Refinery and chemical-plant fire brigades keep asking us for a tracked robot with a water cannon, radio-controlled, for places that are too hot or too likely to blow up for a crew. It's fed from their pump through two 80 mm hoses (G3 threads for the couplings) and should keep its water if one bursts. We want 80 L/s at 10 bar at the cannon, jet or wide fog, from level to at least 70° up and 40° to either side. It mustn't tip over, whatever the operator does. The cannon sits on a DN80 PN16 flange, eight M16 on a 160 mm circle, so brigades can fit their own. It also sends back pictures, heat images and gas readings. The main camera must look from 1.55 m or higher, with 5 kg to spare up there for more sensors.

It has to pass plant doors and ride on a small trailer: at most 950 mm wide, 1.6 m long, 1.55 m high when stowed, and 700 kg. I need 1.5 m/s or better, 30° slopes, rubble, and enough pull on level ground to drag 40 m of each hose, full. A charge should last two hours, including 15 minutes at full drive. It lives outdoors at -20 to 60 °C, gets hosed down (IP65), and must be certifiable for zone 1, gas group IIB plus hydrogen, T6, to IEC 60079. It will stand close to fires, so it needs some way to keep itself cool.

Plan on 200 a year. I'd like the build cost under €45,000. We're a plate and machine shop: there's no money for press tools or moulds, and four people do the final assembly.

---

## What the jet does to a light vehicle

80 kg/s leaving at 38 m/s pushes back with about 3.0 kN; I design for 3.1 kN. The nozzle pivots 903 mm above ground, so a level jet at full flow tips the robot with 3.1 × 0.903 = 2.80 kN m. The weight, 5,790 N, acts 386 mm ahead of the last axle and 345 mm up. With the hull reared 3° on its springs it holds 2.13 kN m. The robot would go over.

A margin of 1.4 needs 3.92 kN m:

| Way out | At the brief's limits | Result |
|---|---|---|
| Ballast in the bow | 1.79 kN m / (9.81 × 1.03 m) = 177 kg, 767 kg in all | over 700 kg |
| Last axle further back | about 310 mm, 1.75 m long | over 1.6 m |
| Lower nozzle | pivot at 490 mm | below the 600 mm deck |
| Limit the flow by angle | no added length or ballast | taken |

The controller reads nozzle tilt, hull lean and water pressure, and sets a pressure-reducing main valve. Full flow is allowed from 29° up on level ground, measured from the hull. With the nozzle level it allows 5.4 bar and 59 L/s. Planned flow changes take 3 s, to spare the hoses; the tipping limit acts at once.

The brief wants full flow level too, so motor-driven folding legs must stand outside the tracks and, to be enough, (3.92 − 2.13) / 5.79 = 0.31 m behind the last axle; the limiter may allow a level jet its full flow only while both press on the ground. Their side reach has to be worked out, and their grip tested: a level jet needs a friction of 3.1 / 5.79 = 0.54.

## One flameproof hull

| Layout | Why it wins or loses |
|---|---|
| Purged hull | five changes of about 0.12 m³ of clean air before each start, and a supply to carry |
| A flameproof box for each unit | many more lids, glands and machined joints |
| The hull itself flameproof | one weldment holds battery, drives and electronics: taken |

The hull is S355: floor 15 mm, sides and stern 8, bow 6. Two 14.5 mm lids lie metal to metal on a rim faced after welding. The flame path is 28 mm wide to the seal groove. At a 12 bar test the drive lid's 34 screws carry 1.2 MPa × 460 × 614 mm / 34 = 10 kN each before prying. Prying may bring that to 33 kN, against a proof load of 35.5 kN for M8 class 12.9, so ordinary stainless screws won't do. With only 7% in hand on an estimate, the prying has to be worked out closely, or more screws fitted. Welded studs hold what stands on the lids, so none of those fixings needs a hole through a lid.

## Two motors in 456 mm

Each motor is 260 mm long. Two across the hull take 520 mm, which makes the robot 904 mm wide and leaves 46 mm for both reducers. So the motors lie lengthwise on 25:1 right-angle reducers.

- **Torque:** 9.6 N m × 25 × 0.9 = 216 N m. On the sprocket's 134 mm pitch radius, two drives pull 3.2 kN continuously and 6.4 kN at peak.
- **Hoses on the level:** 80 m at 5.6 kg/m and a friction of 0.5 need 2.2 kN, plus 0.3 kN of rolling drag.
- **30° slope, no hoses:** 2.9 + 0.25 = 3.15 kN, almost all of the continuous rating.
- **Speed:** 14 teeth × 60 mm × 2 rev/s = 1.68 m/s.
- **Outer shaft bearing:** (3.2 + 1.0) × 104/56 = 7.8 kN at peak, against about 19 kN static for a 6208.
- **Brakes:** 16 N m on each motor holds 6.0 kN at the tracks.

## Riding rubble

Rigid wheels would put the robot on a few of them on rubble. I use six sprung arms a side, each with a pair of 130 mm wheels. The 13 mm of damper bump gives about 29 mm at a trailing wheel: 13 × 145/68, and a little more as the arm rises. Springs are 360 N/mm at the first station, which bears the track's pull, and at the last two, which bear the jet; the others are 141 N/mm. A spring pushes each idler forward with 38 × 27 = 1,030 N to take up slack. Rubber tracks are lighter than steel and don't strike sparks, but tolerate less heat, which a fire test with the mist must cover. They also have to be ordered in conductive rubber, so as not to charge up.

## Water path and cannon

Each inlet has a check valve, so a burst hose doesn't drain the other. A 16 bar relief valve lets off water trapped behind them when it warms. Against frost, a bleed cock is opened by hand after use, and drain valves at the main valve's low points then empty the main pipes. The spray pipe still needs a drain above its shut valve. The cooling mist is tapped ahead of the main valve, so it works with the cannon shut.

The jet's line crosses both pan and tilt axes, so the motors don't fight its thrust. Each swivel gives 3 N m × 60 × 0.36 = 65 N m at 12°/s. The worm's 3.4° lead locks itself from a friction of 0.06, so there is no brake; creep under a shaking jet has to be tested. The cost aim decides one swivel design used twice. Its 66 mm bore keeps it compact, but water runs through at 23 m/s and loses pressure. The jet's 38 m/s takes 38²/200 = 7.2 of the 10 bar; if the rest doesn't cover the loss, the bore must grow.

A sliding sleeve turns the fog into a jet. Its actuator gives 1,000 N; I estimate 620 N is needed at a friction of 0.1, but 930 N at 0.15. That is too close: the force must be measured, and a stronger actuator fitted if need be.

The pedestal stands on four M10 screws. A level 3.1 kN jet straight ahead, 525 mm above them, pulls about 1.63 / (2 × 0.152) = 5.4 kN on each of the two front screws. At worst, panned 31°, it pulls about 1.39 / 0.304 + 0.85 / 0.50 = 6.3 kN on one corner screw; an A2-70 one yields at 58 × 450 = 26 kN.

## Seeing over the robot

A fixed camera at 1.55 m puts its housing above the stowed limit. A telescopic mast with 400 mm of travel lifts it to 1.72 m. The self-locking 500 N actuator raises about 10 kg (100 N), extra sensors included.

## Pieces for a plate and machine shop

| Pieces | Material | Process and what it asks |
|---|---|---|
| Hull, track plates, arms | S355 | laser-cut, bent, welded; rim, drive bosses and arm hubs machined afterwards |
| Covers | DC01, 2 mm | flat facets, laser-cut, folded and welded; no press tools. All cut edges must be rounded to 0.5 mm before folding, as the square ones still drawn would cut |
| Pipework, pedestal | 304 | standard weld fittings, turned ends |
| Three monitor elbows | A356 | sand-cast from simple patterns, heat-treated; flanges machined after welding |
| Swivel and nozzle bodies, wheels | 6061-T6 | turned and milled |
| Worm and wheel | 42CrMo4, phosphor bronze | cut and blackened; hobbed |
| Axles, pivot pins, bearing cartridges | C45 | turned |
| Sprockets | 450 HB wear steel | laser-cut |
| Mast tubes | 6063-T6 | plain stock tube, sawn and drilled; a grooved column would need its own die, which the brief rules out |
| Mast guides | acetal | milled to suit the tubes, with 0.45 mm play a side for -20 to 60 °C |

Tracks, motors, reducers, dampers, valves, actuators, sensors and glands are bought, with Ex approval where they need it; the antennas' specification doesn't ask for it yet.

## Power and cables

The battery holds 48 V × 80 Ah = 3.84 kWh. Fifteen minutes at 144 A and two hours at 7 A for the rest use 2.4 kWh. Those 144 A load the 200 A main fuse to 72%; a 150 A one would be at 96%, with little in hand in a hot hull. The contactor and the 35 mm² silicone cables bear 200 A. Cables leave the hull through glands in the rim between the lids, and cross pan and tilt in free loops. The stop button cuts the drives, applies the brakes and shuts the main valve.

## Assembly and service

Hull and entries first, then tray, drives, battery and lids. Pipework, mast and cannon follow, then the covers, which slide on from the rear and front. The track frames are built aside and bolted on, and the tracks are levered over the wheels last. At 200 a year, four people have 4 × 50 / 200 = one person's week for each robot; a timed build must show if that's enough. For work under the drive lid, the pipework parts at one coupling and the cannon stays, but the mast must come off.

## Check against the brief

| Target | Verdict |
|---|---|
| 80 L/s at 10 bar, level to 70° | **Missed below 29°** on level ground, and below 48° with the hull pitched 35°, both measured from the hull; at 0° the nozzle gets 59 and 33 L/s there. Flow and fog to be tested |
| Sweep | Met: 0 to 80°, 45° each way |
| Never tips | **Missed**; the jet limit is to be tested with water. Even without the jet it tips sideways at atan(339/345), about 44°, and nothing keeps the operator off such a slope: the drives need a limit by hull lean. A stuck tilt sensor could let it rear; detecting that isn't programmed yet. The nozzle needs a second tilt sensor, and the main valve must shut when the two disagree; the sensor's place, its cable across both axes and its input have to be worked out |
| 950 mm wide | Met: 840 mm; a fully panned nozzle reaches about 435 mm from the centre line |
| 1.6 m long, 1.55 m high | Met: 1,440 mm, about 1,470 with idlers forward; 1,376 mm |
| 700 kg | To be weighed: the pieces add up to about 595 kg, and the stability sum takes 590 kg. Should it weigh less than that, the 1.4 margin shrinks and the limiter must be reset. Legs and a stiffer hull add weight; above 590 × 3.2 / 3.15 = 600 kg, a 30° slope takes more than the drives' continuous pull, and the reducers must go to 28:1, which still gives 1.5 m/s |
| 1.5 m/s | Met at rated motor speed: 1.68 m/s |
| Slope, hoses, rubble | To be tested. Full hoses up a 30° slope need about 7.3 kN, beyond the 6.4 kN peak |
| Two hours | To be tested; 2.4 of 3.84 kWh |
| Camera height, 5 kg spare | Met: 1.72 m; 100 of 500 N |
| Radio control, pictures, heat images, gas readings | Provided for by two radios, two cameras, a thermal imager and two gas detectors; to be tested |
| Burst hose, cooling | Provided for; to be tested |
| Flange and G3 threads | Met as interfaces. The limiter reads the tilt and pressure sensors of this cannon and its riser, so a brigade's own cannon needs both, and its own settings |
| Zone 1, T6, IP65, -20 to 60 °C | **Zone 1 missed**: the hull would yield in its 12 bar test. The rest to be tested; for T6, full drive leaves about 6.9 − 5.4 = 1.5 kW in the hull, whose surface must stay under 85 °C |
| €45,000 at 200 a year | Not costed; quotes and shop hours have to be added up. Folded covers, shared swivels and standard pipe fittings serve it |

Other weak spots:

- At 8 bar I estimate 340 MPa in the hull floor, and local yielding at the feet of the sides and stern. The 12 bar test makes that 1.5 × 340 = 510 MPa, and S355 yields at 355: floor, sides and stern need ribs or thicker plate, to be worked out, and on the outside, as the motors clear the floor by only 2 mm. The lids, at an estimated 230 MPa, reach 345 in the test; that is too near yield to trust, so their strain must be measured there.
- Peak drive torque, 430 N m, exceeds the reducer's 260 N m rating; the supplier must confirm it.
- At full flow and 29° from the hull, which is 32° from the ground with the hull reared 3°, the tracks need a friction of 2.63 / (5.79 + 1.64) = 0.35, and the limiter can't sense sliding. On a 15° slope, with the nozzle 45° up from the hull, full flow takes (1.50 + 2.19) / (5.59 + 2.19) = 0.47. Pull tests on wet, foamy ground must set a second jet limit for that, by slope as well as tilt, which may raise the 29°.
- The brakes have no hand release, so a dead robot must be skidded out. They need one that works from outside the shut hull.

## It can still rear, slide and yield

The model that follows doesn't have the legs, the second tilt sensor, the stiffer floor, sides and stern, the limits against sliding and steep slopes, the brake release, the spray pipe's drain, the conductive tracks, the Ex-approved antennas or the rounded cover edges yet. All of them hold up its release.

design.py (build123d, millimetres) builds the pieces and their assembly, and ends with product, the parts list, where each made piece names the folder of its shop programs. Its other words: bodies: what moves as one, the first standing still; joins: how the copies of a body hold; joints: a tree, each at 0 in the pose drawn; stops: copies that meet at the end of a range; loops: pins that close a linkage; couples: gears, screws, belts and cables; springs: their two ends; order: each copy with the way it comes from, and how far; show: about six seconds of the product at work; yearly: how many are made in a year; spec: the ratings, loads, sizes and flows of such a product; drives: what moves each axis; tools: tool points with their payload; harnesses: wires and cables with their ends, holds and runs, cut to length. Part 1 of 6:

FILE: design.py
"""Tracked, explosion-protected firefighting and reconnaissance robot. +x is its left, -y is ahead."""
import functools
import math
from contextlib import contextmanager

from build123d import *


X, Y, Z = Vector(1, 0, 0), Vector(0, 1, 0), Vector(0, 0, 1)
SIDES = {"left": 1, "right": -1}
CUT = Mode.SUBTRACT


def polar(r, angle, centre=(0, 0)):
    return centre[0] + r * math.cos(math.radians(angle)), centre[1] + r * math.sin(math.radians(angle))


def ring(pcd, count, start=0):
    return [polar(pcd / 2, start + 360 * k / count) for k in range(count)]


def grid(us, vs):
    return [(u, v) for u in us for v in vs]


def pair(v, about=0):
    return about - v, about + v


# ---- Hull
HULL_HALF = 236
HULL_SIDE_T, BOW_T, FLOOR_T, STERN_T, BULKHEAD_T = 8, 6, 15, 8, 8
BOW_Y, KNUCKLE_Z, GLACIS_Y, KEEL_Z = -22, 255, 62, 148
STERN_Y, HULL_TOP = 1258, 354
INSIDE_HALF, FLOOR_Z = HULL_HALF - HULL_SIDE_T, KEEL_Z + FLOOR_T
RIM_HALF, RIM_T, HATCH_HALF = 248, 24, 200
RIM_Z = HULL_TOP + RIM_T
HATCHES = {"battery": (20, 404, (8, 11)), "drive": (656, 1210, (12, 6))}  # from y, to y, screws along a side and across the back
LID_T, LID_LAP, LID_SCREW_OUT, LID_SCREW_XS = 14.5, 36, 18, (62, 140)  # faced from 15 mm plate
CORD_OUT, LID_CORD, JBOX_CORD = 30, (3, 4, 2.3), (2, 2.7, 1.5)  # a lid's seal, beside the flame path: cord, and its groove's width and depth
GASKET_T, GASKET_GAP = 2.5, 2  # squeezed by a fifth
LID_Z = RIM_Z + LID_T
BULKHEAD_Y, FEED_Z, FEED_XS = 428, 316, (-75, -25, 25, 75)
WINDOW_XS, WINDOW_ZS = (30, 190), (178, 292)  # the bulkhead's two windows
BREATHER_AT, TOW_EYE_X, TOW_EYE_Z = (-200, 512), 212, 230
DECK_GLAND_XS, DECK_GLAND_YS = (165, 200), (475, 512, 549, 586)
DECK_GLANDS = {name: (side * DECK_GLAND_XS[column], DECK_GLAND_YS[row]) for name, (side, column, row) in {
    "left lamp": (1, 1, 0), "imager": (1, 0, 0), "nozzle camera": (1, 0, 1), "spray valve": (1, 0, 2), "stop": (1, 0, 3), "left antenna": (1, 1, 3),
    "pressure": (1, 1, 1), "main valve": (1, 1, 2),
    "right lamp": (-1, 1, 0), "gas head": (-1, 0, 0), "monitor": (-1, 0, 1), "beacon": (-1, 1, 2), "head": (-1, 0, 2), "mast": (-1, 0, 3),
    "right antenna": (-1, 1, 3)}.items()}
BOSS_H, BOSS_STUD = 5, 20  # under battery and tray
BATTERY_BOSSES, TRAY_BOSSES = grid(pair(181), (110, 360)), grid(pair(181), (725,)) + grid(pair(60), (1002,))
TRAY_T = 6
TRAY_Z = FLOOR_Z + BOSS_H + TRAY_T
KEY_SWITCH_AT, CHARGE_AT = (-50, 316), (50, 316)  # x, z on the stern

# ---- Running gear: places are (y, z), widths count from the track's middle
TRACK_X, TRACK_W, BAND_T, LUG_H, HORN_H, TRACK_LINKS = 345, 150, 14, 16, 20, 53
TRACK_PITCH, CORD_DEPTH = 60, 9  # on the cords, which lie so far from the inner face
DRIVE_BAR_H = 15  # how deep the track's cores enter the sprocket
ROAD_D, ROLLER_D, IDLER_D, SPROCKET_TEETH, SPROCKET_T = 130, 88, 156, 14, 15
SPROCKET_D = round(SPROCKET_TEETH * TRACK_PITCH / math.pi - 2 * CORD_DEPTH, 1)
WHEEL_IN, WHEEL_OUT, WHEEL_FACE, CAP_T, CAP_PCD = 25, 63, 59, 5, 50
WHEEL_HUB_D, WHEEL_WEB = 70, (42, 49)  # between the dishes of the large wheels
WHEEL_BEARING, BEARING_IN = (17, 40, 17.5), 30  # 3203-2RS
BEARING_OUT = BEARING_IN + WHEEL_BEARING[2]
RING_FIT = 0.01  # interference of a pressed bearing ring: k5 on shafts, M7 in bores
WHEEL_FIT = 0.03  # P7: the aluminium wheels still grip at 60 C; their bearings have C3 play for it
AXLE_D, AXLE_END, PIN_D = 22, 57.5, 16
PLATE_IN, PLATE_T, ARM_T = 17, 6, 15
PLATE_OUT = PLATE_IN + PLATE_T
ROAD_Z = LUG_H + BAND_T + ROAD_D / 2
STATION_PITCH, ARM_REACH = 168, 145
PIVOTS = [(213 + k * STATION_PITCH, ROAD_Z + ARM_REACH) for k in range(5)]
APPROACH, IDLER, SPROCKET, TOP_ROLLERS = (55, 165), (2, 302), (1184, 230), [(328, 382), (735, 384)]
ARM_AXLE, ARM_EYE = (ARM_REACH, -ARM_REACH), (56, -44)
FRONT_AXLE, FRONT_EYE = (90, ROAD_Z - APPROACH[1]), (58, 0)
STATIONS = [(APPROACH, FRONT_AXLE, FRONT_EYE)] + [(p, ARM_AXLE, ARM_EYE) for p in PIVOTS]
ROAD_WHEELS = [(p[0] + a[0], p[1] + a[1]) for p, a, _ in STATIONS]
DAMPER_LENGTH, DAMPER_ANGLE, DAMPER_DROOP, DAMPER_BUMP = 121, 68, 3.5, 13  # as the robot stands, and the stroke each way from there
DAMPER_FEET = [(p[0] + e[0], p[1] + e[1]) for p, _, e in STATIONS]
DAMPER_HEADS = [polar(DAMPER_LENGTH, DAMPER_ANGLE, foot) for foot in DAMPER_FEET]
SPRING_HOLE, SPRING_FREE, SPRING_FITTED, SPRING_SEAT, SHIM_T = 32, 89, 85, 12, 2
STIFF_STATIONS = (0, 4, 5)  # the first bears the track's pull, the last two the jet
CLEVIS_HALF, CLEVIS_SLOT, EYE_D, EYE_BUSH_D, COLLAR_H = 15.5, 17, 12, 14, 9
PIVOT_D, PILOT_D, PILOT_L = 25, 18, 2.5
ARM_HUB_D, ARM_BUSH_D, ARM_BUSH_L, ARM_BUSH_FLANGE, ARM_FLOAT = 38, 28, 11.5, (35, 1.5), 0.3
ARM_HUB_HALF, JOURNAL_D = PLATE_IN - ARM_FLOAT - ARM_BUSH_FLANGE[1], PIVOT_D - 0.04
STANDOFFS = [(250, 280), (430, 311), (705, 311), (915, 280)]
TENSION_Y, TENSION_BOLTS = 192, pair(22)
TENSION_HOLES = [(TENSION_Y, IDLER[1] + v) for v in TENSION_BOLTS]
IDLER_SLOT, IDLER_RECOIL, IDLER_SEAT = (-24, 24), 4, 12  # from the idler's axis
IDLER_SPRING_HOLE, IDLER_SPRING_FREE, IDLER_SPRING_FITTED = 25, 115, 88
TENSION_FLATS, TENSION_HEX, TENSION_END, PLUNGER_D = 22, 48, 111, 8
SPANNER_WINDOWS = [((125, 143), 30), ((171, 182), 32)]  # y, and half the height, for the tension screw and for its nut
TIE_HOLES, PLATE_SCREW = [(112, 348), (210, 348), (1003, 266)], (160, 307)
SHAFT_D, SHAFT_BEARING, SHAFT_BEARINGS_AT, SHAFT_KEY, SHAFT_KEYS_AT = 40, (40, 80, 18), (-4, 52), (12, 8, 56), (-44, 103)  # out from the hull's side
CARTRIDGE_PILOT, CARTRIDGE_FLANGE_T, CARTRIDGE_BOLTS, REDUCER_BOLTS = 96, 12, ring(118, 4), ring(118, 4, 45)
DRIVE_BOSS_D, DRIVE_BOSS_H, DRIVE_SEAL_SEAT, REDUCER_FLANGE_T = 136, 28, (101, 1.5), 17
SPROCKET_PILOT, SPROCKET_BOLTS = 70, ring(92, 8)
HUB_SEAT, HUB_END = TRACK_X - HULL_HALF + SPROCKET_T / 2, 136
MOTOR_IN, MOTOR_FACE, MOTOR_BOLTS = 75, 150, ring(145, 4, 45)  # 130 servo flange

# ---- Covers
SKIN_T, COVER_HALF, DECK_Z = 2, 250, 600
NOSE_Y, NOSE_HALF, CHEEK_Y, NOSE_LOW, NOSE_TOP = -96, 95, -41, 375, 512
KNEE_Y, SEAM_Y, TAIL_Y, SKIRT_Z = 312, 546, 1236, 352
BROW, BROW_DROP = 24, 21
CHEEK_ANGLE = math.degrees(math.atan2(CHEEK_Y - NOSE_Y, COVER_HALF - NOSE_HALF))
COVER_SCREW_Z, FRONT_SCREW_YS, REAR_SCREW_YS = RIM_Z - 6, (20, 130, 250, 480), (610, 850, 1000)
LAMP_X, LAMP_Z, LAMP_TUBE_D, LAMP_TUBE_END, LAMP_BACK = 175, 451, 102, 10, 62
IMAGER_Z, IMAGER_Y = 514, -74
GRILLE_Z, GRILLE_SCREWS = 415, grid(pair(77), pair(31))
CHIN_T, CHIN_SCREWS = 4, [(s * x, z) for s in (-1, 1) for x, z in ((200, 360), (182, 336), (71, 360), (71, 334))]
GUARD_Z, GUARD_T = 311, 15
GAS_HEAD_Y, SHELF_Z = -52, 459
LAMP_FEET, IMAGER_FEET = grid(pair(20), (92,)), grid(pair(30), (52,))
PLINTH_Z, PLINTH_HALF, PLINTH_POSTS, PLINTH_GLAND = 638, 119, grid(pair(104), (532,)), (45, 440)
SHOULDER_Z, SHOULDER_IN = 640, 122
ANTENNA_X, ANTENNA_Y, ANTENNA_Z, ANTENNA_TOP = 215, 1260, 588, 943
BEACON_AT = (-200, 1075)
STOP_Z, COAX_Z = 550, 526

# ---- Waterway: DN80 pipe and butt-weld fittings, monitor flange DN80 PN16 to EN 1092-1
PAN_Y, PIPE_D, PIPE_WALL, PIPE_Z = 530, 88.9, 3, 462
ELBOW_R, TEE_REACH, TEE_Y = 76, 86, 1126
INLET_X, INLET_LENGTH, G3 = TEE_REACH + ELBOW_R, 62, (87.9, 2.309)
FLANGE_D, FLANGE_T, FLANGE_BOLTS = 200, 20, ring(160, 8, 22.5)
FLANGE_Z = PIPE_Z + ELBOW_R
RISER_Z = FLANGE_Z + FLANGE_T + GASKET_GAP
PEDESTAL_T, PEDESTAL_BOLT_D, PEDESTAL_BOLTS = 14, 10, grid(pair(115), pair(66))
SADDLE_Y, SADDLE_SCREWS = 1000, grid(pair(62), (24,))
POST_Y, POST_HALF, POST_H, POST_SCREWS = 846, 40, 400, grid(pair(22), pair(57))
G12, G14 = (20.955, 1.814), (13.157, 1.337)  # ISO 228
MAIN_VALVE_Y, MAIN_VALVE_HALF, MAIN_VALVE_BORE = 730, 75, 78
PISTON_D, PISTON_ZS, PISTON_STROKE = 84, (-48, -8), 20
PORT_R, TRANSMITTER_Z, INLET_PORT, COCK_STEM = 57, 618, 18, 18  # a weld socket's face from the pipe's axis, and where the sockets lie
INLET_SEAL_SEAT = (81, 2.7)  # an O-ring 77 x 2 round the check valve's spigot is squeezed by a fifth
PIPE_GROOVE, COUPLING_BOLTS, COUPLING_EAR = (84.9, 15.9, 23.8), grid(pair(68), (0,)), 13  # floor, and its sides from the pipe's end, to AWWA C606
CHECK_FLANGE_T, FLAP_HINGE, FLAP_OPEN = 2, (3, 0, -8.5), 80

# ---- Monitor: a swivel's z is 0 at its housing's face, and negative toward the spindle
PAN_POSE, TILT_POSE, PAN_RANGE, TILT_RANGE = -6, 12, (-45, 45), (0, 80)
PAN_Z, TILT_Z, TILT_AHEAD, TILT_FACE = 815, 903, 124, 168
SWIVEL_D, SWIVEL_L, SWIVEL_BACK, SPINDLE_FACE, SWIVEL_FLANGE_T = 116, 90, 82, 101, 8
SWIVEL_SCREWS = ring(105, 12)
WATER_BORE, SPINDLE_BEARING, SPINDLE_BEARINGS_AT = 66, (75, 95, 15), (-84, -37)  # 3815: C0 24 kN, twice the load of jet and pressure
SEAL_LAND, SLIP_FIT, SPINDLE_PILOT = 72, 0.03, 2
SEAL_SEAT = (81, 2.3)  # counterbore for an O-ring 75 x 3
PILOT_DEPTH = SPINDLE_PILOT + SEAL_SEAT[1]
MODULE, WHEEL_TEETH, WORM_PITCH_D, WHEEL_WIDTH, BACKLASH, WORM_LENGTH = 1.5, 60, 25, 11, 0.08, 32  # a lead of 3.4 degrees locks from a friction of 0.06
WORM_Y, WORM_Z, WORM_LEAD = (MODULE * WHEEL_TEETH + WORM_PITCH_D) / 2, -58, math.pi * MODULE
LEAD_ANGLE = math.degrees(math.atan(MODULE / WORM_PITCH_D))
WORM_BEARING, WORM_SHOULDER, DRIVE_SCREWS = (12, 32, 10), 46, grid(pair(19), pair(24))  # 7201
WORM_SEAL, WHEEL_KEY = (12, 22, 5), (6, 4, 25)
GEARMOTOR_D, GEARMOTOR_L, GEARMOTOR_LEAD = 52, 164, (66, 0, 138)
STOP_R, STOP_BEYOND = 70, 13.7  # the stop screws' heads meet 3 degrees past each end of a range
LIMIT_SWITCHES, LIMIT_Z, HOLDER_Y = grid(pair(13), (-70,)), -78, -82
LIMIT_GAP, LIMIT_ANGLE = 2, math.degrees(math.atan2(LIMIT_SWITCHES[1][0], -LIMIT_SWITCHES[1][1]))
CAST_D, CAST_BORE, BEND_R = 80, 68, 52
PAN_NECK = 14
CROSS_Z = PAN_Z + PAN_NECK + BEND_R
RETURN_SPAN = math.hypot(TILT_AHEAD, TILT_Z - CROSS_Z)
RETURN_ANGLE = math.degrees(math.atan2(TILT_Z - CROSS_Z, TILT_AHEAD))
RETURN_NECK, OUTLET_END, CAST_FLANGE_T = 14, 62, 10
RETURN_TAIL = 36  # keeps the seam, and the metal that it softens, out of the bend
ELBOW_SCREWS = SWIVEL_SCREWS[2:11]
RETURN_SCREWS = ring(105, 12, -RETURN_ANGLE)[3:11]
JBOX_W, JBOX_H, JBOX_D, JBOX_WALL, JBOX_Y, JBOX_Z = 140, 190, 48, 10, 122, 927
JBOX_RIM, JBOX_LID_T, JBOX_RIB_H = 10, 10, 3
JBOX_PAD_T, JBOX_PAD_GAP = 6, 3  # on the lid's inside, and its distance from the walls
JBOX_SCREWS = [p for p in grid((-74.5, 0, 74.5), (-99.5, 0, 99.5)) if any(p)]
LEFT_SOCKETS, RIGHT_SOCKETS, JBOX_PORT_Z = (51, 14, -23, -60), (51, 14, -23), 22
JBOX_CABLES = ("nozzle", "tilt limits", "pan left", "pan right", "supply", "tilt motor", "pan motor")
MONITOR_BOARD, MONITOR_BOARD_HOLES = (60, 164), grid(pair(20), pair(76)) + [(20, -5), (-23, 29)]

# ---- Nozzle: z runs along the jet from the tilt axis
NOZZLE_THREAD, BARREL_Z, YOKE_Z, YOKE_T = (80, 2), 78, 222, 10
BODY_Z, SPIDER_Z, SPIDER_T, SLEEVE_Z, MOUTH_Z, RING_Z, TIP_Z = YOKE_Z + YOKE_T, 252, 12, 268, 358, 380, 397
BAFFLE_D, MOUTH_D, MOUTH_ANGLE, BAFFLE_ANGLE = 68, 86, 50, 65  # the sheet leaves between these cones, 110 degrees wide
THROAT_Z = MOUTH_Z + 4.4  # the baffle's edge: a ring gap of 2,135 mm2 passes 80 L/s at 38 m/s, with 1.0 MPa at the flange
FOG_ANGLE, FOG_GAP, FLUTES, FLUTE_D, FLUTE_DEPTH, FLUTE_END = 55, 5, 12, 20, 2.5, 326
BARREL_END, SEAL_BORE, SEAL_DEPTH = SPIDER_Z - 1, 81.6, 5  # an O-ring in each thread's relief, squeezed 23 %
SLEEVE_BORE, SLEEVE_D, RING_D, FOG_TEETH, SLEEVE_STROKE = 90, 116, 140, 36, 25
BOX_ROLL, BOX_FRONT, ROD_X, ROD_FLAT, DRIVE_PIN_Z = 12, 322, 106, 5, 340
BOX_SCREWS, BOX_GLAND = grid((148,), (-42, 18, 78)) + [(88, -42)], (ROD_X, 80, 292)
ACTUATOR_YS, ACTUATOR_SCREWS = (-24, 58), grid((ROD_X,), (-12, 44))
NOZZLE_CAMERA_AT, CAMERA_SIDE_X, CAMERA_SCREW_YS = (-138, -22, 251), -75, (-38, -4)
CAMERA_LOCK_ZS, CAMERA_SOLE = (218, 232), 44  # two screws from below keep the barrel from turning

# ---- Jet: its rating, and the robot's stand against it
JET_BAR, JET_FLOW, JET_NEWTONS = 10, 80, 3100  # pressure at the flange, L/s, and the reaction
STAND_NEWTONS, STAND_CENTRE = 5790, (-6, 644, 345)  # the robot's least weight, and its centre with the mast up and loaded
SET_MARGIN, LEAST_MARGIN = 1.4, 1.3  # against tipping: the main valve is set to the first; below the second, nozzle and tracks wait
REARING, REARING_TRIP = 3, 6  # degrees: what the springs give under the jet on level ground, and where the water is shut off
RAMP_SECONDS = 3  # from full flow to none and back, so that the water in the hoses doesn't hammer
REARING_SHARE = 0.5  # of the pressure, which a hull that rears is left with at once
RATING_TILTS, RATING_PITCHES = (0, 12, 20, 30, 45), (REARING, 15, 25, 35)  # the rows of the rating
STAND_EDGES = [(ROAD_WHEELS[-1][0] - STAND_CENTRE[1], ROAD_WHEELS[-1][0] - PAN_Y, 1),  # the last axle, and one track: distance from the weight's centre
               (TRACK_X - abs(STAND_CENTRE[0]), TRACK_X, math.sin(math.radians(PAN_RANGE[1])))]  # and from the pan axis, and the jet's largest share across it

# ---- Camera housings: z runs ahead from the front of the 3 mm panel that each is clamped in
CAMERA_D, CAMERA_L, CAMERA_THREAD, PANEL_T, BEZEL_L, WINDOW_Z = 72, 82, (66, 1.5), 3, 21, 13
BARREL_MOUTH = WINDOW_Z - 2.4  # an O-ring of 3 lies between it and the window; 9.6 mm and six threads engage, as Ex d asks

# ---- Mast and head
MAST_X, SHROUD_HALF, SHROUD_FRONT, SHROUD_BACK, SHROUD_TOP = -158, 68, 812, 972, 1177
SHROUD_SCREW_X, SHROUD_SCREW_ZS, SHROUD_FEET = 54, [697 + 151 * k for k in range(4)], grid((80,), (835, 950))
SHROUD_SIDE_SCREWS = grid((892,), (1038, 1088))
COLUMN_AT, COLUMN, SLIDE, TUBE_WALL = (-141, 871), (50, 90), (30, 70), 3
MAST_FOOT_T, COLUMN_TOP, SLIDE_LOW, SLIDE_TOP, MAST_STROKE = 10, 1255, 520, 1267, 400
COLUMN_Z = LID_Z + MAST_FOOT_T
GUIDE_SCREWS, GUIDE_Z = grid(pair(8), pair(15)), 1228
BORE_PLAY, SLIDE_PLAY = 0.8, 0.45  # a side, for the tubes' scatter to EN 755 and for the acetal from -20 to 60 C
LIFT_AT, LIFT_SCREWS, MAST_BOLTS = (0, 76), grid(pair(29), (0,)), grid(pair(45), (-60, 108))  # from the column
HEAD_Z, HEAD_HALF, HEAD_H, HEAD_FRONT, HEAD_L, HEAD_WALL = 1280, 98, 92, 757, 253, 3
HEAD_CAMERA_X, HEAD_PORT_X = 33, -48
HEAD_SCREWS, HEAD_BOLTS = grid(pair(76), (34, 140, 243)), grid((-12, 27), pair(41))
HEAD_GLAND, DETECTOR_AT, DETECTOR_SCREWS = (-47, 193), (-36, 76), grid((0,), pair(35, -5))
DETECTOR_LEADS = [(-11, 62, 52), (10, 62, 14)]

# ---- Electronics on the tray: middle, and the spread of the two, four or eight screws
BOARD_T, BOARD_LIFT, CABLE_D, CLIP_H = 1.6, 8, 6, 9
CONTROLLER_AT, CONTROLLER, CONTROLLER_HOLES = (0, 540), (190, 120), [p for p in grid((-70, 0, 70), (-54, 0, 54)) if any(p)]
LACING_X, LACING_H, LACING_PITCH, LACING_SCREWS = 97, 95, 9, grid((111,), pair(45))
TRAY_UNITS = {"driver": ((0, 875), grid(pair(70), pair(105))), "converter": ((-110, 660), grid((0,), pair(48))),
              "contactor": ((25, 725), grid(pair(34), (0,))), "fuse": ((25, 640), grid(pair(24), (0,))),
              "data radio": ((-168, 655), grid((0,), pair(42))), "video radio": ((168, 655), grid((0,), pair(42)))}
BUSBAR_YS, BUSBAR_SPAN, BUSBAR_T = (684, 766), 52, 3  # fuse to contactor, contactor to driver: 66 mm2
BUSBAR_SCREWS = [(FEED_XS[2], y) for middle in BUSBAR_YS for y in pair(BUSBAR_SPAN / 2, middle)]
CHARGE_FUSE_AT, CHARGE_FUSE_SCREWS = (FEED_XS[3], 362), grid(pair(22), (0,))

# ---- The boards' JST sockets, from J1 on, with the nets of their pins
CONTROLLER_PLUGS = {
    "supply": ("VH", "VIN VIN GND GND -"), "monitor": ("VH", "+24V_MON GND CANH CANL"), "mast": ("XH", "MAST_A MAST_B +5V_MAST GND HALL_A HALL_B -"),
    "left lamp": ("VH", "+24V_LEFT LAMPS"), "right lamp": ("VH", "+24V_RIGHT LAMPS"), "spray valve": ("XH", "+24V_SPRAY VALVE"), "beacon": ("XH", "+24V_BEACON BEACON"),
    "stop": ("VH", "+24V_STOP STOP -"), "contactor": ("XH", "STOP COIL"), "driver": ("XH", "CANH CANL GND"),
    "gas head": ("XH", "+24V_GAS GND CANH CANL"), "head": ("XH", "+24V_HEAD GND CANH CANL VIDEO_3 GND"), "data radio": ("XH", "+24V_DATA GND CANH CANL"),
    "imager": ("XH", "+24V_IMAGER GND VIDEO_1 GND"), "nozzle camera": ("XH", "+24V_NOZZLE GND VIDEO_2 GND"), "video radio": ("XH", "+24V_VIDEO GND VIDEO GND"),
    "pressure": ("XH", "+24V_GAUGE PRESSURE -"), "main valve": ("XH", "+24V_V GND CANH CANL -")}  # "-": an empty way, which keys the housing
CONTROLLER_COLUMNS = {"left lamp": (1, -52), "imager": (1, -38), "nozzle camera": (1, -22), "pressure": (1, -7), "spray valve": (1, 6), "main valve": (1, 23), "stop": (1, 44),
                      "right lamp": (-1, -51), "gas head": (-1, -37), "monitor": (-1, -18), "beacon": (-1, -1), "head": (-1, 16), "mast": (-1, 40)}  # side and y
MONITOR_PLUGS = {
    "supply": ("VH", "+24V_MON GND CANH CANL"), "tilt motor": ("XH", "TILT_A TILT_B +3V3 GND TILT_POT"), "pan motor": ("XH", "PAN_A PAN_B +3V3 GND PAN_POT"),
    "nozzle": ("XH", "SLEEVE_A SLEEVE_B +3V3 GND SLEEVE_POT"), "tilt limits": ("XH", "+24V_S GND TILT_LOW TILT_HIGH"),
    "pan left": ("XH", "+24V_S GND PAN_LEFT"), "pan right": ("XH", "+24V_S GND PAN_RIGHT")}

# ---- Materials and finishes
S235, S355, DC01, C45, INOX = "mild steel S235", "structural steel S355", "steel DC01", "steel C45", "stainless steel 304"
ALU, ALU_SHEET, ALU_TUBE, ALU_CAST = "aluminium 6061-T6", "aluminium 5052-H32", "aluminium 6063-T6", "aluminium A356"
BRONZE, ACETAL, EPDM, NBR = "phosphor bronze", "acetal (POM)", "rubber EPDM", "rubber NBR"
RED, BLACK, GREY, RUBBER = "#ee2c28 paint", "#1d1f23 paint", "#34363a paint", "black rubber"
ANODISED, BRIGHT, STEEL, ZINC = "black anodised", "aluminium", "stainless steel", "zinc steel"
EDGE_BREAK = 0.3  # on cut edges that a hand meets, where the piece is too large for the tumbler
PITCH = {3: 0.5, 4: 0.7, 5: 0.8, 6: 1, 8: 1.25, 10: 1.5, 12: 1.75, 16: 2}


# ==== The list of pieces, and the features that they are built from
PIECES, MAKERS, FEATURES = {}, {}, []


def listed(name, entry):
    """Enters a piece in the list."""
    def enter(make):
        @functools.cache
        @functools.wraps(make)
        def built():
            FEATURES.clear()
            part = make()
            part.features, part.stock = list(FEATURES), entry.get("material")
            if "bought" in entry:
                for f in FEATURES:
                    if f.get("pitch"):
                        entry.setdefault("threads", []).append({"male": False, "d": f["d"], "pitch": f["pitch"], "from": f["at"], "to": f["at"] - f["out"] * f["depth"]})
            return part
        built.title = name
        if "bought" not in entry:
            entry["folder"] = make.__name__.removeprefix("make_")
        PIECES[name], MAKERS[name] = entry, built
        return built
    return enter


def made(name, material, finish, **more):
    return listed(name, {"material": material, "finish": finish, **more})


def bought(name, what, finish=None, grams=None, **more):
    return listed(name, {"bought": what, **({"finish": finish} if finish else {}), **({"grams": grams} if grams else {}), **more})


def thread(male, size, z0, z1):
    return {"male": male, "d": size[0], "pitch": size[1], "from": [0, 0, z0], "to": [0, 0, z1]}


def facing(origin, out, x_dir=None):
    return Plane(origin=origin, z_dir=out, x_dir=x_dir or (X if abs(Vector(out).X) < 0.9 else Y).cross(out).cross(out) * -1)


def on(plane, points):
    """Points of a plane, or of the level at that height, in space."""
    plane = plane if isinstance(plane, Plane) else Plane.XY.offset(plane)
    return [plane.from_local_coords((*p, 0)) for p in points]


def outline(corners):
    """A face through corners (u, v), or (u, v, radius) where they are rounded."""
    path = []
    for k, corner in enumerate(corners):
        here = Vector(corner[:2])
        if len(corner) < 3 or not corner[2]:
            path.append((here, None, here))
            continue
        a, b = ((Vector(corners[j % len(corners)][:2]) - here).normalized() for j in (k - 1, k + 1))
        half, r = math.acos(a.dot(b)) / 2, corner[2]
        path.append((here + a * (r / math.tan(half)), here + (a + b).normalized() * (r / math.sin(half) - r), here + b * (r / math.tan(half))))
    edges = []
    for (start, middle, end), following in zip(path, path[1:] + path[:1]):
        if middle is not None:
            edges.append(Edge.make_three_point_arc(start, middle, end))
        if (following[0] - end).length > 1e-6:
            edges.append(Edge.make_line(end, following[0]))
    face = Face(Wire(edges))
    return face if face.normal_at().Z > 0 else -face


def oblong(u0, u1, v0, v1, r=0):
    return [(u0, v0, r), (u1, v0, r), (u1, v1, r), (u0, v1, r)]


def mirrored(half):
    return half + [(-p[0], *p[1:]) for p in reversed(half)]


def both_ends(half):
    """A turned profile that is the same on both sides of z = 0."""
    return [(p[0], -p[1], *p[2:]) for p in reversed(half)] + half


def prism(corners, z0, z1, mode=Mode.ADD, plane=Plane.XY):
    face = corners if isinstance(corners, Face) else outline(corners)
    extrude(plane.offset(z0) * face, amount=z1 - z0, dir=plane.z_dir, mode=mode)


def block(x0, x1, y0, y1, z0, z1, r=0, mode=Mode.ADD):
    prism(oblong(x0, x1, y0, y1, r), z0, z1, mode)


def rounds(points, way, d, length, mode=Mode.ADD):
    with Locations(*[facing(p, way) for p in points]):
        Cylinder(d / 2, length, align=(Align.CENTER, Align.CENTER, Align.MIN), mode=mode)


def hexagon(across_flats, z0, z1, mode=Mode.ADD):
    prism(ring(across_flats / math.cos(math.pi / 6), 6), z0, z1, mode)


def slots(ends, width, z0, z1, plane=Plane.XY, mode=CUT):
    """Round-ended slots, each between two centres."""
    faces = [plane.offset(z0) * wrapped([(a, width / 2), (b, width / 2)]) for a, b in ends]
    extrude(faces, amount=z1 - z0, dir=plane.z_dir, mode=mode)


def wrap_angles(circles):
    """For a band laid anticlockwise round circles (centre, radius): the angle at which it leaves each."""
    return [math.degrees(math.atan2(b[1] - a[1], b[0] - a[0]) - math.acos((ra - rb) / math.dist(a, b)))
            for (a, ra), (b, rb) in zip(circles, circles[1:] + circles[:1])]


def wrapped(circles, grow=0):
    angles, edges = wrap_angles(circles), []
    for k, (centre, r) in enumerate(circles):
        start, sweep = angles[k - 1], (angles[k] - angles[k - 1]) % 360
        following, r_following = circles[(k + 1) % len(circles)]
        edges.append(Edge.make_three_point_arc(*(polar(r + grow, start + sweep * f, centre) for f in (0, 0.5, 1))))
        edges.append(Edge.make_line(polar(r + grow, angles[k], centre), polar(r_following + grow, angles[k], following)))
    return Face(Wire(edges))


def turned(profile, mode=Mode.ADD):
    """Revolves corners (diameter, z), or (diameter, z, chamfer), about Z."""
    corners, points = [Vector(p[0] / 2, p[1]) for p in profile], []
    for k, (here, given) in enumerate(zip(corners, profile)):
        points += [here + (corners[j % len(corners)] - here).normalized() * given[2] for j in (k - 1, k + 1)] if len(given) > 2 else [here]
    points = [(p.X, p.Y) for p in points]
    FEATURES.append({"profile": points})
    revolve(Plane.XZ * outline(points), Axis.Z, mode=mode)


def sleeve(bore, d, z0, z1, edge=0.5):
    turned([(bore, z0, edge), (d, z0, edge), (d, z1, edge), (bore, z1, edge)] if bore else [(0, z0), (d, z0, edge), (d, z1, edge), (0, z1)])


def drill(points, out, d, depth, ream=False, sink=0, blind=False):
    """Holes that enter at the points, against the direction out. A blind one ends in the drill's point."""
    FEATURES.extend({"at": Vector(p), "out": Vector(out), "d": d, "depth": depth, "ream": ream, "sink": sink, "blind": blind} for p in points)
    rounds(points, -out, d, depth, CUT)
    if blind:
        with Locations(*[facing(p, -out).offset(depth) for p in points]):
            Cone(d / 2, 0, 0.3 * d, align=(Align.CENTER, Align.CENTER, Align.MIN), mode=CUT)
    if sink:
        with Locations(*[facing(p, -out) for p in points]):
            Cone(sink / 2, 0, sink / 2, align=(Align.CENTER, Align.CENTER, Align.MIN), mode=CUT)


def tap(points, out, d, depth, blind=False, pitch=None):
    """Tapped holes. A blind one is drilled two pitches deeper, and ends in the drill's point."""
    pitch = pitch or PITCH[d]
    FEATURES.extend({"at": Vector(p), "out": Vector(out), "d": d, "depth": depth, "pitch": pitch, "blind": blind} for p in points)
    core, floor = round(d - pitch + 0.001, 1) / 2, depth + 2 * pitch
    below = [(core, depth), (core, floor), (0, floor + 0.6 * core)] if blind else [(0, depth)]
    cutter = Solid.revolve(Plane.XZ * outline([(0, 0), (d / 2, 0), (d / 2, depth), *below]), 360, Axis.Z)
    add([facing(p, -out) * cutter for p in points], mode=CUT)


def folded(panels, t, r, relief=0):
    """Sheet metal. panels: the corners of each flat on the outer skin, the first anticlockwise from outside.
    Each is bent from the first earlier panel that it shares an edge with; other shared edges are open seams. relief shortens each bend at both ends."""
    panels = [[Vector(p) for p in panel] for panel in panels]
    sides = lambda i: list(zip(panels[i], panels[i][1:] + panels[i][:1]))
    same = lambda a, b: (a[0] - b[0]).length + (a[1] - b[1]).length < 1e-4
    for i in range(1, len(panels)):
        if any(same(a, b) for j in range(i) for a in sides(i) for b in sides(j)):
            panels[i].reverse()
    normals = [sum((a.cross(b) for a, b in sides(i)), Vector()).normalized() for i in range(len(panels))]
    setback, bends = [[0] * len(p) for p in panels], []
    for i in range(1, len(panels)):
        shared = [(j, m, n) for j in range(i) for m, a in enumerate(sides(j)) for n, b in enumerate(sides(i)) if same(a, b[::-1])]
        for count, (j, m, n) in enumerate(shared):
            angle = math.acos(normals[j].dot(normals[i]))
            convex = normals[j].cross(normals[i]).dot(sides(j)[m][1] - sides(j)[m][0]) > 0
            setback[j][m] = setback[i][n] = t * math.tan(angle / 2) + 0.2 if count else (r + t * convex) * math.tan(angle / 2)
            if not count:
                bends.append((j, m, i, n, angle, convex))
    for i, panel in enumerate(panels):
        ways, moved = [(b - a).normalized() for a, b in sides(i)], []
        for k, corner in enumerate(panel):
            turn = ways[k - 1].cross(ways[k]).dot(normals[i])
            moved.append(corner + (ways[k] * setback[i][k - 1] - ways[k - 1] * setback[i][k]) / turn)
        panels[i] = moved
    solids = [Solid.extrude(Face(Wire.make_polygon(p)), n * -t) for p, n in zip(panels, normals)]
    for j, m, i, n, angle, convex in bends:
        (a, b), (d, c) = sides(j)[m], sides(i)[n]
        way, down = (b - a).normalized(), -normals[j]
        a, b = a + way * (max(0, (c - a).dot(way)) + relief), b + way * (min(0, (d - b).dot(way)) - relief)
        axis = Axis(a + down * (r + t), way) if convex else Axis(a - down * r, -way)
        solids.append(Solid.revolve(Face(Wire.make_polygon([a, b, b + down * t, a + down * t])), math.degrees(angle), axis))
    add(solids[0].fuse(*solids[1:], tol=1e-4))


def strip(path, x0, x1, t, r=None):
    """A strip from x0 to x1, bent along the path (y, z); the metal lies to the right of the path."""
    folded([[(x0, *a), (x1, *a), (x1, *b), (x0, *b)] for a, b in zip(path, path[1:])], t, r or t)


# ==== Standard parts
SCREW_KINDS = {"Cap": "ISO4762", "Button": "ISO7380", "Countersunk": "ISO10642", "Hexagon": "ISO4017"}
CAP_HEAD = {3: 5.5, 4: 7, 5: 8.5, 6: 10, 8: 13, 10: 16, 12: 18}
BUTTON_HEAD = {4: 7.6, 5: 9.5, 6: 10.5, 8: 14}
ACROSS_FLATS, HEX_HEIGHT = {6: 10, 8: 13, 10: 16, 12: 18, 16: 24}, {12: 7.5, 16: 10}


@functools.cache
def screw(kind, d, length, locked=True, high_tensile=False):
    """Tracks shake: a screw without a lock nut goes in with thread lock, which also seals a thread that passes a wall."""
    size = f"M{d}x{length}" + (" 12.9 zinc flake" if high_tensile else "")

    @bought(f"{kind} screw {size}" + (", thread lock" if locked else ""), f"{SCREW_KINDS[kind]} {size}", ZINC if high_tensile else STEEL)
    def make_screw():
        with BuildPart() as p:
            shank = [(0, -length), (d, -length, 0.1 * d)]
            if kind == "Cap":
                turned(shank + [(d, 0), (CAP_HEAD[d], 0), (CAP_HEAD[d], d, 0.1 * d), (0, d)])
                hexagon(0.8 * d, 0.45 * d, d, CUT)
            elif kind == "Button":
                head = BUTTON_HEAD[d]
                turned(shank + [(d, 0), (head, 0), (head, 0.08 * d), (0.85 * head, 0.28 * d), (0.42 * head, 0.55 * d), (0, 0.55 * d)])
                hexagon(0.6 * d, 0.15 * d, d, CUT)
            elif kind == "Countersunk":
                turned(shank + [(d, -0.62 * d), (2.24 * d, 0), (0, 0)])
                hexagon(0.6 * d, -0.44 * d, 0, CUT)
            else:
                turned(shank + [(d, 0), (0, 0)])
                hexagon(ACROSS_FLATS[d], 0, HEX_HEIGHT[d])
        return p.part
    make_screw.length = length
    return make_screw


def nut(name, what, d, height, collar=0):
    @bought(name, what, STEEL)
    def make_nut():
        with BuildPart() as p:
            hexagon(ACROSS_FLATS[d], 0, height)
            if collar:
                rounds([(0, 0, height)], Z, 1.4 * d, collar)
            rounds([(0, 0, 0)], Z, d, height + collar, CUT)
        return p.part
    make_nut.length = 2 * d
    return make_nut


@functools.cache
def shoulder_screw(length):
    """Its ground shoulder is a pivot; the nut is tightened against the shoulder's end."""
    @bought(f"Shoulder screw {EYE_D}x{length:g}", f"shoulder screw ISO 7379 {EYE_D} x {length:g}, M10, 12.9, zinc flake", ZINC, material="alloy steel 42CrMo4",
            threads=[thread(True, (10, 1.5), -length, -length - 16)])
    def make_shoulder_screw():
        with BuildPart() as p:
            turned([(0, -length - 16), (10, -length - 16, 1), (10, -length), (EYE_D - 0.04, -length, 0.3), (EYE_D - 0.04, 0), (18, 0), (18, 9, 1), (0, 9)])
            hexagon(6, 4, 9, CUT)
        return p.part
    return make_shoulder_screw


@bought("Weld stud", "threaded weld stud ISO 13918 M8 x 20", ZINC, material=S235, threads=[thread(True, (8, PITCH[8]), 20, 0)])
def make_weld_stud():
    with BuildPart() as p:
        turned([(0, 0), (8, 0), (8, 20, 0.8), (0, 20)])
    return p.part


def bearing(name, what, size, grams=None):
    """The inner and the outer ring of a sealed ball bearing."""
    bore, d, width = size
    split, seal = bore + 0.32 * (d - bore), d - 0.25 * (d - bore)

    @bought(f"{name} inner ring", what, STEEL, grams and round(0.35 * grams))
    def make_inner_ring():
        with BuildPart() as p:
            turned([(bore, 0, 0.5), (split, 0), (split, width), (bore, width, 0.5)])
        return p.part

    @bought(f"{name} outer ring", what, STEEL, grams and round(0.65 * grams))
    def make_outer_ring():
        with BuildPart() as p:
            turned([(split + 0.1, 0.3), (seal, 0.3), (seal, 0), (d, 0, 0.5), (d, width, 0.5), (seal, width), (seal, width - 0.3), (split + 0.1, width - 0.3)])
        return p.part
    return make_inner_ring, make_outer_ring


def o_ring(bore, cord):
    @bought(f"O-ring {bore}x{cord}", f"ORING {bore}x{cord}", material=NBR)
    def make_o_ring():
        with BuildPart() as p:
            Torus((bore + cord) / 2, cord / 2)
        return p.part
    return make_o_ring


def gland(size, cable):
    """A flameproof cable gland, its seal closed on the cable."""
    @bought(f"Cable gland M{size} for {cable} mm", f"cable gland M{size} x 1.5, Ex d IIC, nickel-plated brass, IP68", "nickel", material="brass CW617N", threads=[thread(True, (size, 1.5), 0, -8)])
    def make_gland():
        flats, top = {16: (19, 25), 20: (24, 28)}[size]
        with BuildPart() as p:
            turned([(0, -8), (size, -8), (size, 0), (0.8 * flats, 0), (0.8 * flats, 5.5), (flats + 2, 5.5), (flats + 2, top - 5.5), (0.8 * flats, top), (0, top)])
            hexagon(flats, 0, 3.5)
            rounds([(0, 0, -8)], Z, cable + 0.1, top + 8, CUT)
        return p.part
    return make_gland


def key(standard, width, height, length):
    @bought(f"Key {width}x{height}x{length}", f"parallel key {standard} A {width}x{height}x{length}", "steel", material=C45)
    def make_key():
        with BuildPart() as p:
            slots([grid(pair((length - width) / 2), (0,))], width, 0, height, mode=Mode.ADD)
        return p.part
    return make_key


@bought("Clinch nut M5", "CLINCH M5")
def make_clinch_nut():
    with BuildPart() as p:
        turned([(5, -0.9), (6.4, -0.9), (6.4, 0), (8.7, 0), (8.7, 2), (5, 2)])
    return p.part


def insert(d, length):
    @bought(f"Insert M{d}", f"INSERT M{d}x{length}")
    def make_insert():
        with BuildPart() as p:
            turned([(d, -length), (d + 1, -length), (d + 1, 0), (d, 0)])
        return p.part
    return make_insert


def spring_pin(name, d, length):
    @bought(name, f"spring pin ISO 8752 {d}x{length}", STEEL, material="stainless steel 420")
    def make_spring_pin():
        with BuildPart() as p:
            sleeve(0.6 * d, d, *pair(length / 2), 0.05 * d)
        return p.part
    return make_spring_pin


def lip_seal(name, bore, d, width, grams):
    @bought(name, f"double-lip shaft seal {bore}x{d}x{width}", RUBBER, grams, material=NBR)
    def make_lip_seal():
        with BuildPart() as p:
            turned([(bore, 0), (bore + 3, 0), (bore + 3, width - 3), (d - 4, width - 3), (d - 4, 0), (d, 0), (d, width), (bore, width)])
        return p.part
    return make_lip_seal

def bonded_seal(size, d, t):
    @bought(f"Bonded seal M{size}", f"bonded sealing washer for M{size}, stainless with an NBR lip", STEEL, material=INOX)
    def make_bonded_seal():
        with BuildPart() as p:
            sleeve(size + 0.7, d, 0, t, 0.1)
        return p.part
    make_bonded_seal.length = t
    return make_bonded_seal


def washer(name, what, material, d, t):
    @bought(name, what, ZINC, material=material)
    def make_washer():
        with BuildPart() as p:
            sleeve(8.4, d, 0, t, 0.2)
        return p.part
    make_washer.length = t
    return make_washer


@bought("Board spacer", "hexagon spacer M3 x 8, male and female", "brass", material="brass C360", threads=[thread(True, (3, 0.5), 0, -4)])
def make_board_spacer():
    with BuildPart() as p:
        hexagon(5.5, 0, BOARD_LIFT)
        rounds([(0, 0, -4)], Z, 3, 4)
        tap([(0, 0, BOARD_LIFT)], Z, 3, 6)
    return p.part


@bought("Cable clip", "snap-in cable clip for 6 mm, its base bonded with two-part acrylic", "black plastic", 2, material="PA6")
def make_cable_clip():
    with BuildPart() as p:
        block(-9, 9, -9, 9, 0, 2, 2)
        prism([(-5.5, 2), (5.5, 2), (5.5, 14.5, 5), (-5.5, 14.5, 5)], -4, 4, plane=Plane.YZ)
        rounds([(-4, 0, CLIP_H)], X, CABLE_D + 0.1, 8, CUT)
        prism(mirrored([(2.3, CLIP_H), (2.3, CLIP_H + 3), (4, CLIP_H + 6)]), -4, 4, CUT, Plane.YZ)  # the cable is pulled out through this mouth before a lid is lifted
    return p.part


make_axle_nut, make_tension_nut = (nut(name, "ISO4035 M16x1.5", 16, 8) for name in ("Axle nut, thread lock", "Tension nut"))
make_lock_nut = nut("Lock nut M10", "ISO7040 M10", 10, 8.4, 3)
make_nut_m8 = nut("Nut M8, thread lock", "ISO4032 M8", 8, 6.8)
wheel_bearing = bearing("Wheel bearing", "double-row ball bearing 3203-2RS C3 17x40x17.5", WHEEL_BEARING, 96)
shaft_bearing = bearing("Output bearing", "ball bearing 6208-2RS 40x80x18", SHAFT_BEARING, 370)
spindle_bearing = bearing("Swivel bearing", "double-row angular contact ball bearing 3815-2RS 75x95x15", SPINDLE_BEARING, 210)
worm_bearing = bearing("Worm bearing", "angular contact ball bearing 7201-B-2RS 12x32x10", WORM_BEARING, 37)
make_face_seal, make_swivel_seal, make_sleeve_seal, make_thread_seal, make_window_seal = (o_ring(bore, 3) for bore in (75, SEAL_LAND, 84.5, 76, 56))
make_shaft_seal, make_worm_seal = lip_seal("Shaft seal", 55, 72, 8, 25), lip_seal("Worm seal", *WORM_SEAL, 3)
make_lid_seal, make_cartridge_seal, make_inlet_seal = bonded_seal(8, 13, 1), o_ring(95, 2), o_ring(77, 2)
make_busbar_washer = washer("Busbar washer", "heavy flat washer DIN 7349 8.4", S235, 21, 4)
make_conical_washer = washer("Conical washer", "conical spring washer DIN 6796 8, free height 2.6", "spring steel", 18, 2)
make_shaft_key, make_wheel_key = key("DIN 6885-1", *SHAFT_KEY), key("DIN 6885-3", *WHEEL_KEY)
make_shoe_pin, make_knob_pin = spring_pin("Shoe pin", 6, 40), spring_pin("Knob pin", 3, 22)
make_guide_insert = insert(5, 5)


# ==== Hull: a flameproof weldment (Ex d, IEC 60079-1) with a battery bay and a drive bay
# The lids lie metal to metal on the rim: faced, bare, greased flame paths 28 wide, 13 to the screw holes. Blind holes leave 3 mm of wall, and a third of their size.
# It must bear an explosion of 8 bar and a test at 12, and doesn't yet: at 8 bar the floor bears 340 MPa and the lids 230, so at 12 the floor would bear 510, and S355 yields at 355. The floor is fully plastic only at 19.
# The lids' screws must be of class 12.9, tightened to 30 N m: the bulging lids pry on them.
HULL_LINE = [(STERN_Y, HULL_TOP), (STERN_Y, KEEL_Z), (GLACIS_Y, KEEL_Z), (BOW_Y, KNUCKLE_Z), (BOW_Y, HULL_TOP)]
BOW_R, ENTRY_BOSS_D, ENTRY_BOSS_H = 8, 32, 8
FLOOR_Y = GLACIS_Y + BOW_T * math.sin(math.atan2(KNUCKLE_Z - KEEL_Z, GLACIS_Y - BOW_Y))
BOW_SCREWS = [(x, z) for x, z in CHIN_SCREWS if z < HULL_TOP]


def lid_screws(bay):
    """They stand closest over the bulkhead, where the rim doesn't give; the front row leaves room for the pipe and the imager above it."""
    (y0, y1, (count, back)), (inner, outer) = HATCHES[bay], LID_SCREW_XS
    y0, y1, x = y0 - LID_SCREW_OUT, y1 + LID_SCREW_OUT, HATCH_HALF + LID_SCREW_OUT
    row = lambda a, b, n: [a + k * (b - a) / (n - 1) for k in range(n)]
    return grid(pair(x), row(y0, y1, count)) + grid(pair(inner) + pair(outer), (y0,)) + grid(row(-outer, outer, back), (y1,))


def hatch(bay, grow=0):
    return oblong(*pair(HATCH_HALF + grow), HATCHES[bay][0] - grow, HATCHES[bay][1] + grow, 12)


def shifted(points, by):
    return [(u + by[0], v + by[1]) for u, v in points]


@made("Hull floor", S355, BLACK)
def make_hull_floor():
    with BuildPart() as p:
        block(*pair(INSIDE_HALF), FLOOR_Y, STERN_Y, 0, FLOOR_T)
        chamfer(p.edges().group_by(Axis.Z)[0], EDGE_BREAK)
    return p.part


@made("Bow plate", S355, BLACK)
def make_bow_plate():
    """Its lower edge leans on the floor's, and leaves a V for the weld on either side."""
    with BuildPart() as p:
        strip(HULL_LINE[2:], *pair(INSIDE_HALF), BOW_T, BOW_R)
        tap(on(Plane.XZ.offset(-BOW_Y), BOW_SCREWS), -Y, 5, BOW_T)
    return p.part


@made("Stern plate", S355, BLACK)
def make_stern_plate():
    with BuildPart() as p:
        block(*pair(INSIDE_HALF), FLOOR_Z, HULL_TOP, 0, STERN_T)
        drill(on(STERN_T, [KEY_SWITCH_AT, CHARGE_AT]), Z, ENTRY_BOSS_D + 0.3, STERN_T)
    return p.part


@made("Hull side", S355, BLACK)
def make_hull_side():
    with BuildPart() as p:
        prism([(y, z, BOW_R + BOW_T if z == KNUCKLE_Z else 0) for y, z in HULL_LINE], 0, HULL_SIDE_T)
        drill(on(HULL_SIDE_T, [SPROCKET]), Z, CARTRIDGE_PILOT + 1, HULL_SIDE_T)
        drill(on(HULL_SIDE_T, shifted(REDUCER_BOLTS, SPROCKET)), Z, 11, HULL_SIDE_T)
        drill(on(HULL_SIDE_T, STANDOFFS), Z, 20.3, HULL_SIDE_T)
    return p.part


@made("Drive boss", S355, BLACK)
def make_drive_boss():
    """Faced and bored H7 after welding. With the cartridge's pilot it makes a flame path 26 long, its gap 0.15 at most; all its screw holes are blind."""
    (seat, depth), top = DRIVE_SEAL_SEAT, DRIVE_BOSS_H
    with BuildPart() as p:
        rounds([(0, 0, 0)], Z, DRIVE_BOSS_D, top)
        drill([(0, 0, top)], Z, CARTRIDGE_PILOT, top, ream=True)
        rounds([(0, 0, top)], -Z, seat, depth, CUT)
        tap(on(top, CARTRIDGE_BOLTS), Z, 10, 18, blind=True)
        tap(on(0, REDUCER_BOLTS), -Z, 10, 18, blind=True)
    return p.part


@made("Bulkhead", S355, BLACK)
def make_bulkhead():
    """It ties the floor to the rim. Its windows make both bays one room, so no pressure piles up; with the battery lifted out they open on the controller."""
    with BuildPart() as p:
        block(*pair(INSIDE_HALF), FLOOR_Z, HULL_TOP, 0, BULKHEAD_T)
        for side in SIDES.values():
            block(*(side * x for x in WINDOW_XS), *WINDOW_ZS, 0, BULKHEAD_T, 20, CUT)
        for xs, size in ((FEED_XS[::3], 16), (FEED_XS[1:3], 20)):
            tap(on(BULKHEAD_T, grid(xs, (FEED_Z,))), Z, size, BULKHEAD_T, pitch=1.5)
    return p.part


@made("Blind cap", S235, BLACK)
def make_blind_cap():
    """Seal-welded behind a tapped hole of the bow."""
    with BuildPart() as p:
        sleeve(0, 16, 0, 10)
        drill([(0, 0, 0)], -Z, 6, 4, blind=True)
    return p.part


@made("Entry boss", S235, BLACK)
def make_entry_boss():
    """Gives a unit in the stern the ten threads of a flameproof entry."""
    with BuildPart() as p:
        turned([(0, -STERN_T), (ENTRY_BOSS_D, -STERN_T, 1), (ENTRY_BOSS_D, 0), (40, 0), (40, ENTRY_BOSS_H, 1), (0, ENTRY_BOSS_H)])
        tap([(0, 0, ENTRY_BOSS_H)], Z, 20, ENTRY_BOSS_H + STERN_T, pitch=1.5)
    return p.part


@made("Tow eye", S355, BLACK)
def make_tow_eye():
    """For a 2 t shackle. To lift the robot, a sling round the first standoff of each side joins the two eyes."""
    with BuildPart() as p:
        prism([(0, -45), (62, -24, 22), (62, 24, 22), (0, 45)], -6, 6)
        drill([(36, 0, 6)], Z, 22, 12)
    return p.part


@made("Hull rim", S355, BLACK)
def make_hull_rim():
    with BuildPart() as p:
        block(*pair(RIM_HALF), BOW_Y, STERN_Y, 0, RIM_T, 4)
        for bay in HATCHES:
            prism(hatch(bay), 0, RIM_T, CUT)
            tap(on(RIM_T, lid_screws(bay)), Z, 8, 15, blind=True)
        tap(on(RIM_T, [*DECK_GLANDS.values(), BREATHER_AT]), Z, 16, RIM_T, pitch=1.5)
        tap(on(RIM_T, shifted(PEDESTAL_BOLTS, (0, PAN_Y))), Z, PEDESTAL_BOLT_D, 14, blind=True)
        tap([(x, BOW_Y, z - HULL_TOP) for x, z in CHIN_SCREWS if z > HULL_TOP], -Y, 5, 9, blind=True)
        for side in SIDES.values():
            tap([(side * RIM_HALF, y, COVER_SCREW_Z - HULL_TOP) for y in FRONT_SCREW_YS + REAR_SCREW_YS], X * side, 5, 12, blind=True)
    return p.part


@made("Floor boss", S355, BLACK, threads=[thread(True, (8, PITCH[8]), BOSS_STUD, BOSS_H + 3)])
def make_floor_boss():
    """Its stud spares the floor a hole."""
    with BuildPart() as p:
        turned([(0, 0), (38, 0), (38, BOSS_H, 0.5), (6.4, BOSS_H), (6.4, BOSS_H + 3), (8, BOSS_H + 3), (8, BOSS_STUD, 0.8), (0, BOSS_STUD)])
    return p.part


STANDOFF_L = TRACK_X - PLATE_OUT - HULL_HALF


@made("Frame standoff", S235, BLACK)
def make_frame_standoff():
    """A side's four are welded while bolted to one flat jig, which is located in the drive's bore; their pilots locate the track frame."""
    end = STANDOFF_L + PILOT_L
    with BuildPart() as p:
        turned([(0, -7), (20, -7, 1), (20, 0), (40, 0), (40, STANDOFF_L, 1), (PILOT_D - 0.3, STANDOFF_L), (PILOT_D - 0.3, end, 0.8), (0, end)])
        tap([(0, 0, end)], Z, 12, 26, blind=True)
    return p.part


def cord_groove(line, cord):
    """Along the rounded corners of line, upward from z = 0."""
    path = outline(line).outer_wire()
    prism(Face(path.offset_2d(cord[1] / 2), [path.offset_2d(-cord[1] / 2)]), 0, cord[2], CUT)


def lid(bay):
    prism(hatch(bay, LID_LAP), 0, LID_T)
    cord_groove(hatch(bay, CORD_OUT), LID_CORD)
    drill(on(LID_T, lid_screws(bay)), Z, 9, LID_T)


def lid_seal(name, line, cord):
    @bought(f"{name} seal", f"O-ring of {cord[0]} mm cord, EPDM 60, vulcanised endless, {outline(line).outer_wire().length:.0f} long", RUBBER, material=EPDM)
    def make_cord_seal():
        path = Pos(0, 0, cord[2] / 2) * outline(line).outer_wire()
        with BuildPart() as p:
            sweep(facing(path @ 0, path % 0) * Face(Wire.make_circle(cord[0] / 2)), path)
        return p.part
    return make_cord_seal


@made("Battery lid", S355, BLACK)
def make_battery_lid():
    with BuildPart() as p:
        lid("battery")
    return p.part


@made("Drive lid", S355, BLACK)
def make_drive_lid():
    with BuildPart() as p:
        lid("drive")
    return p.part
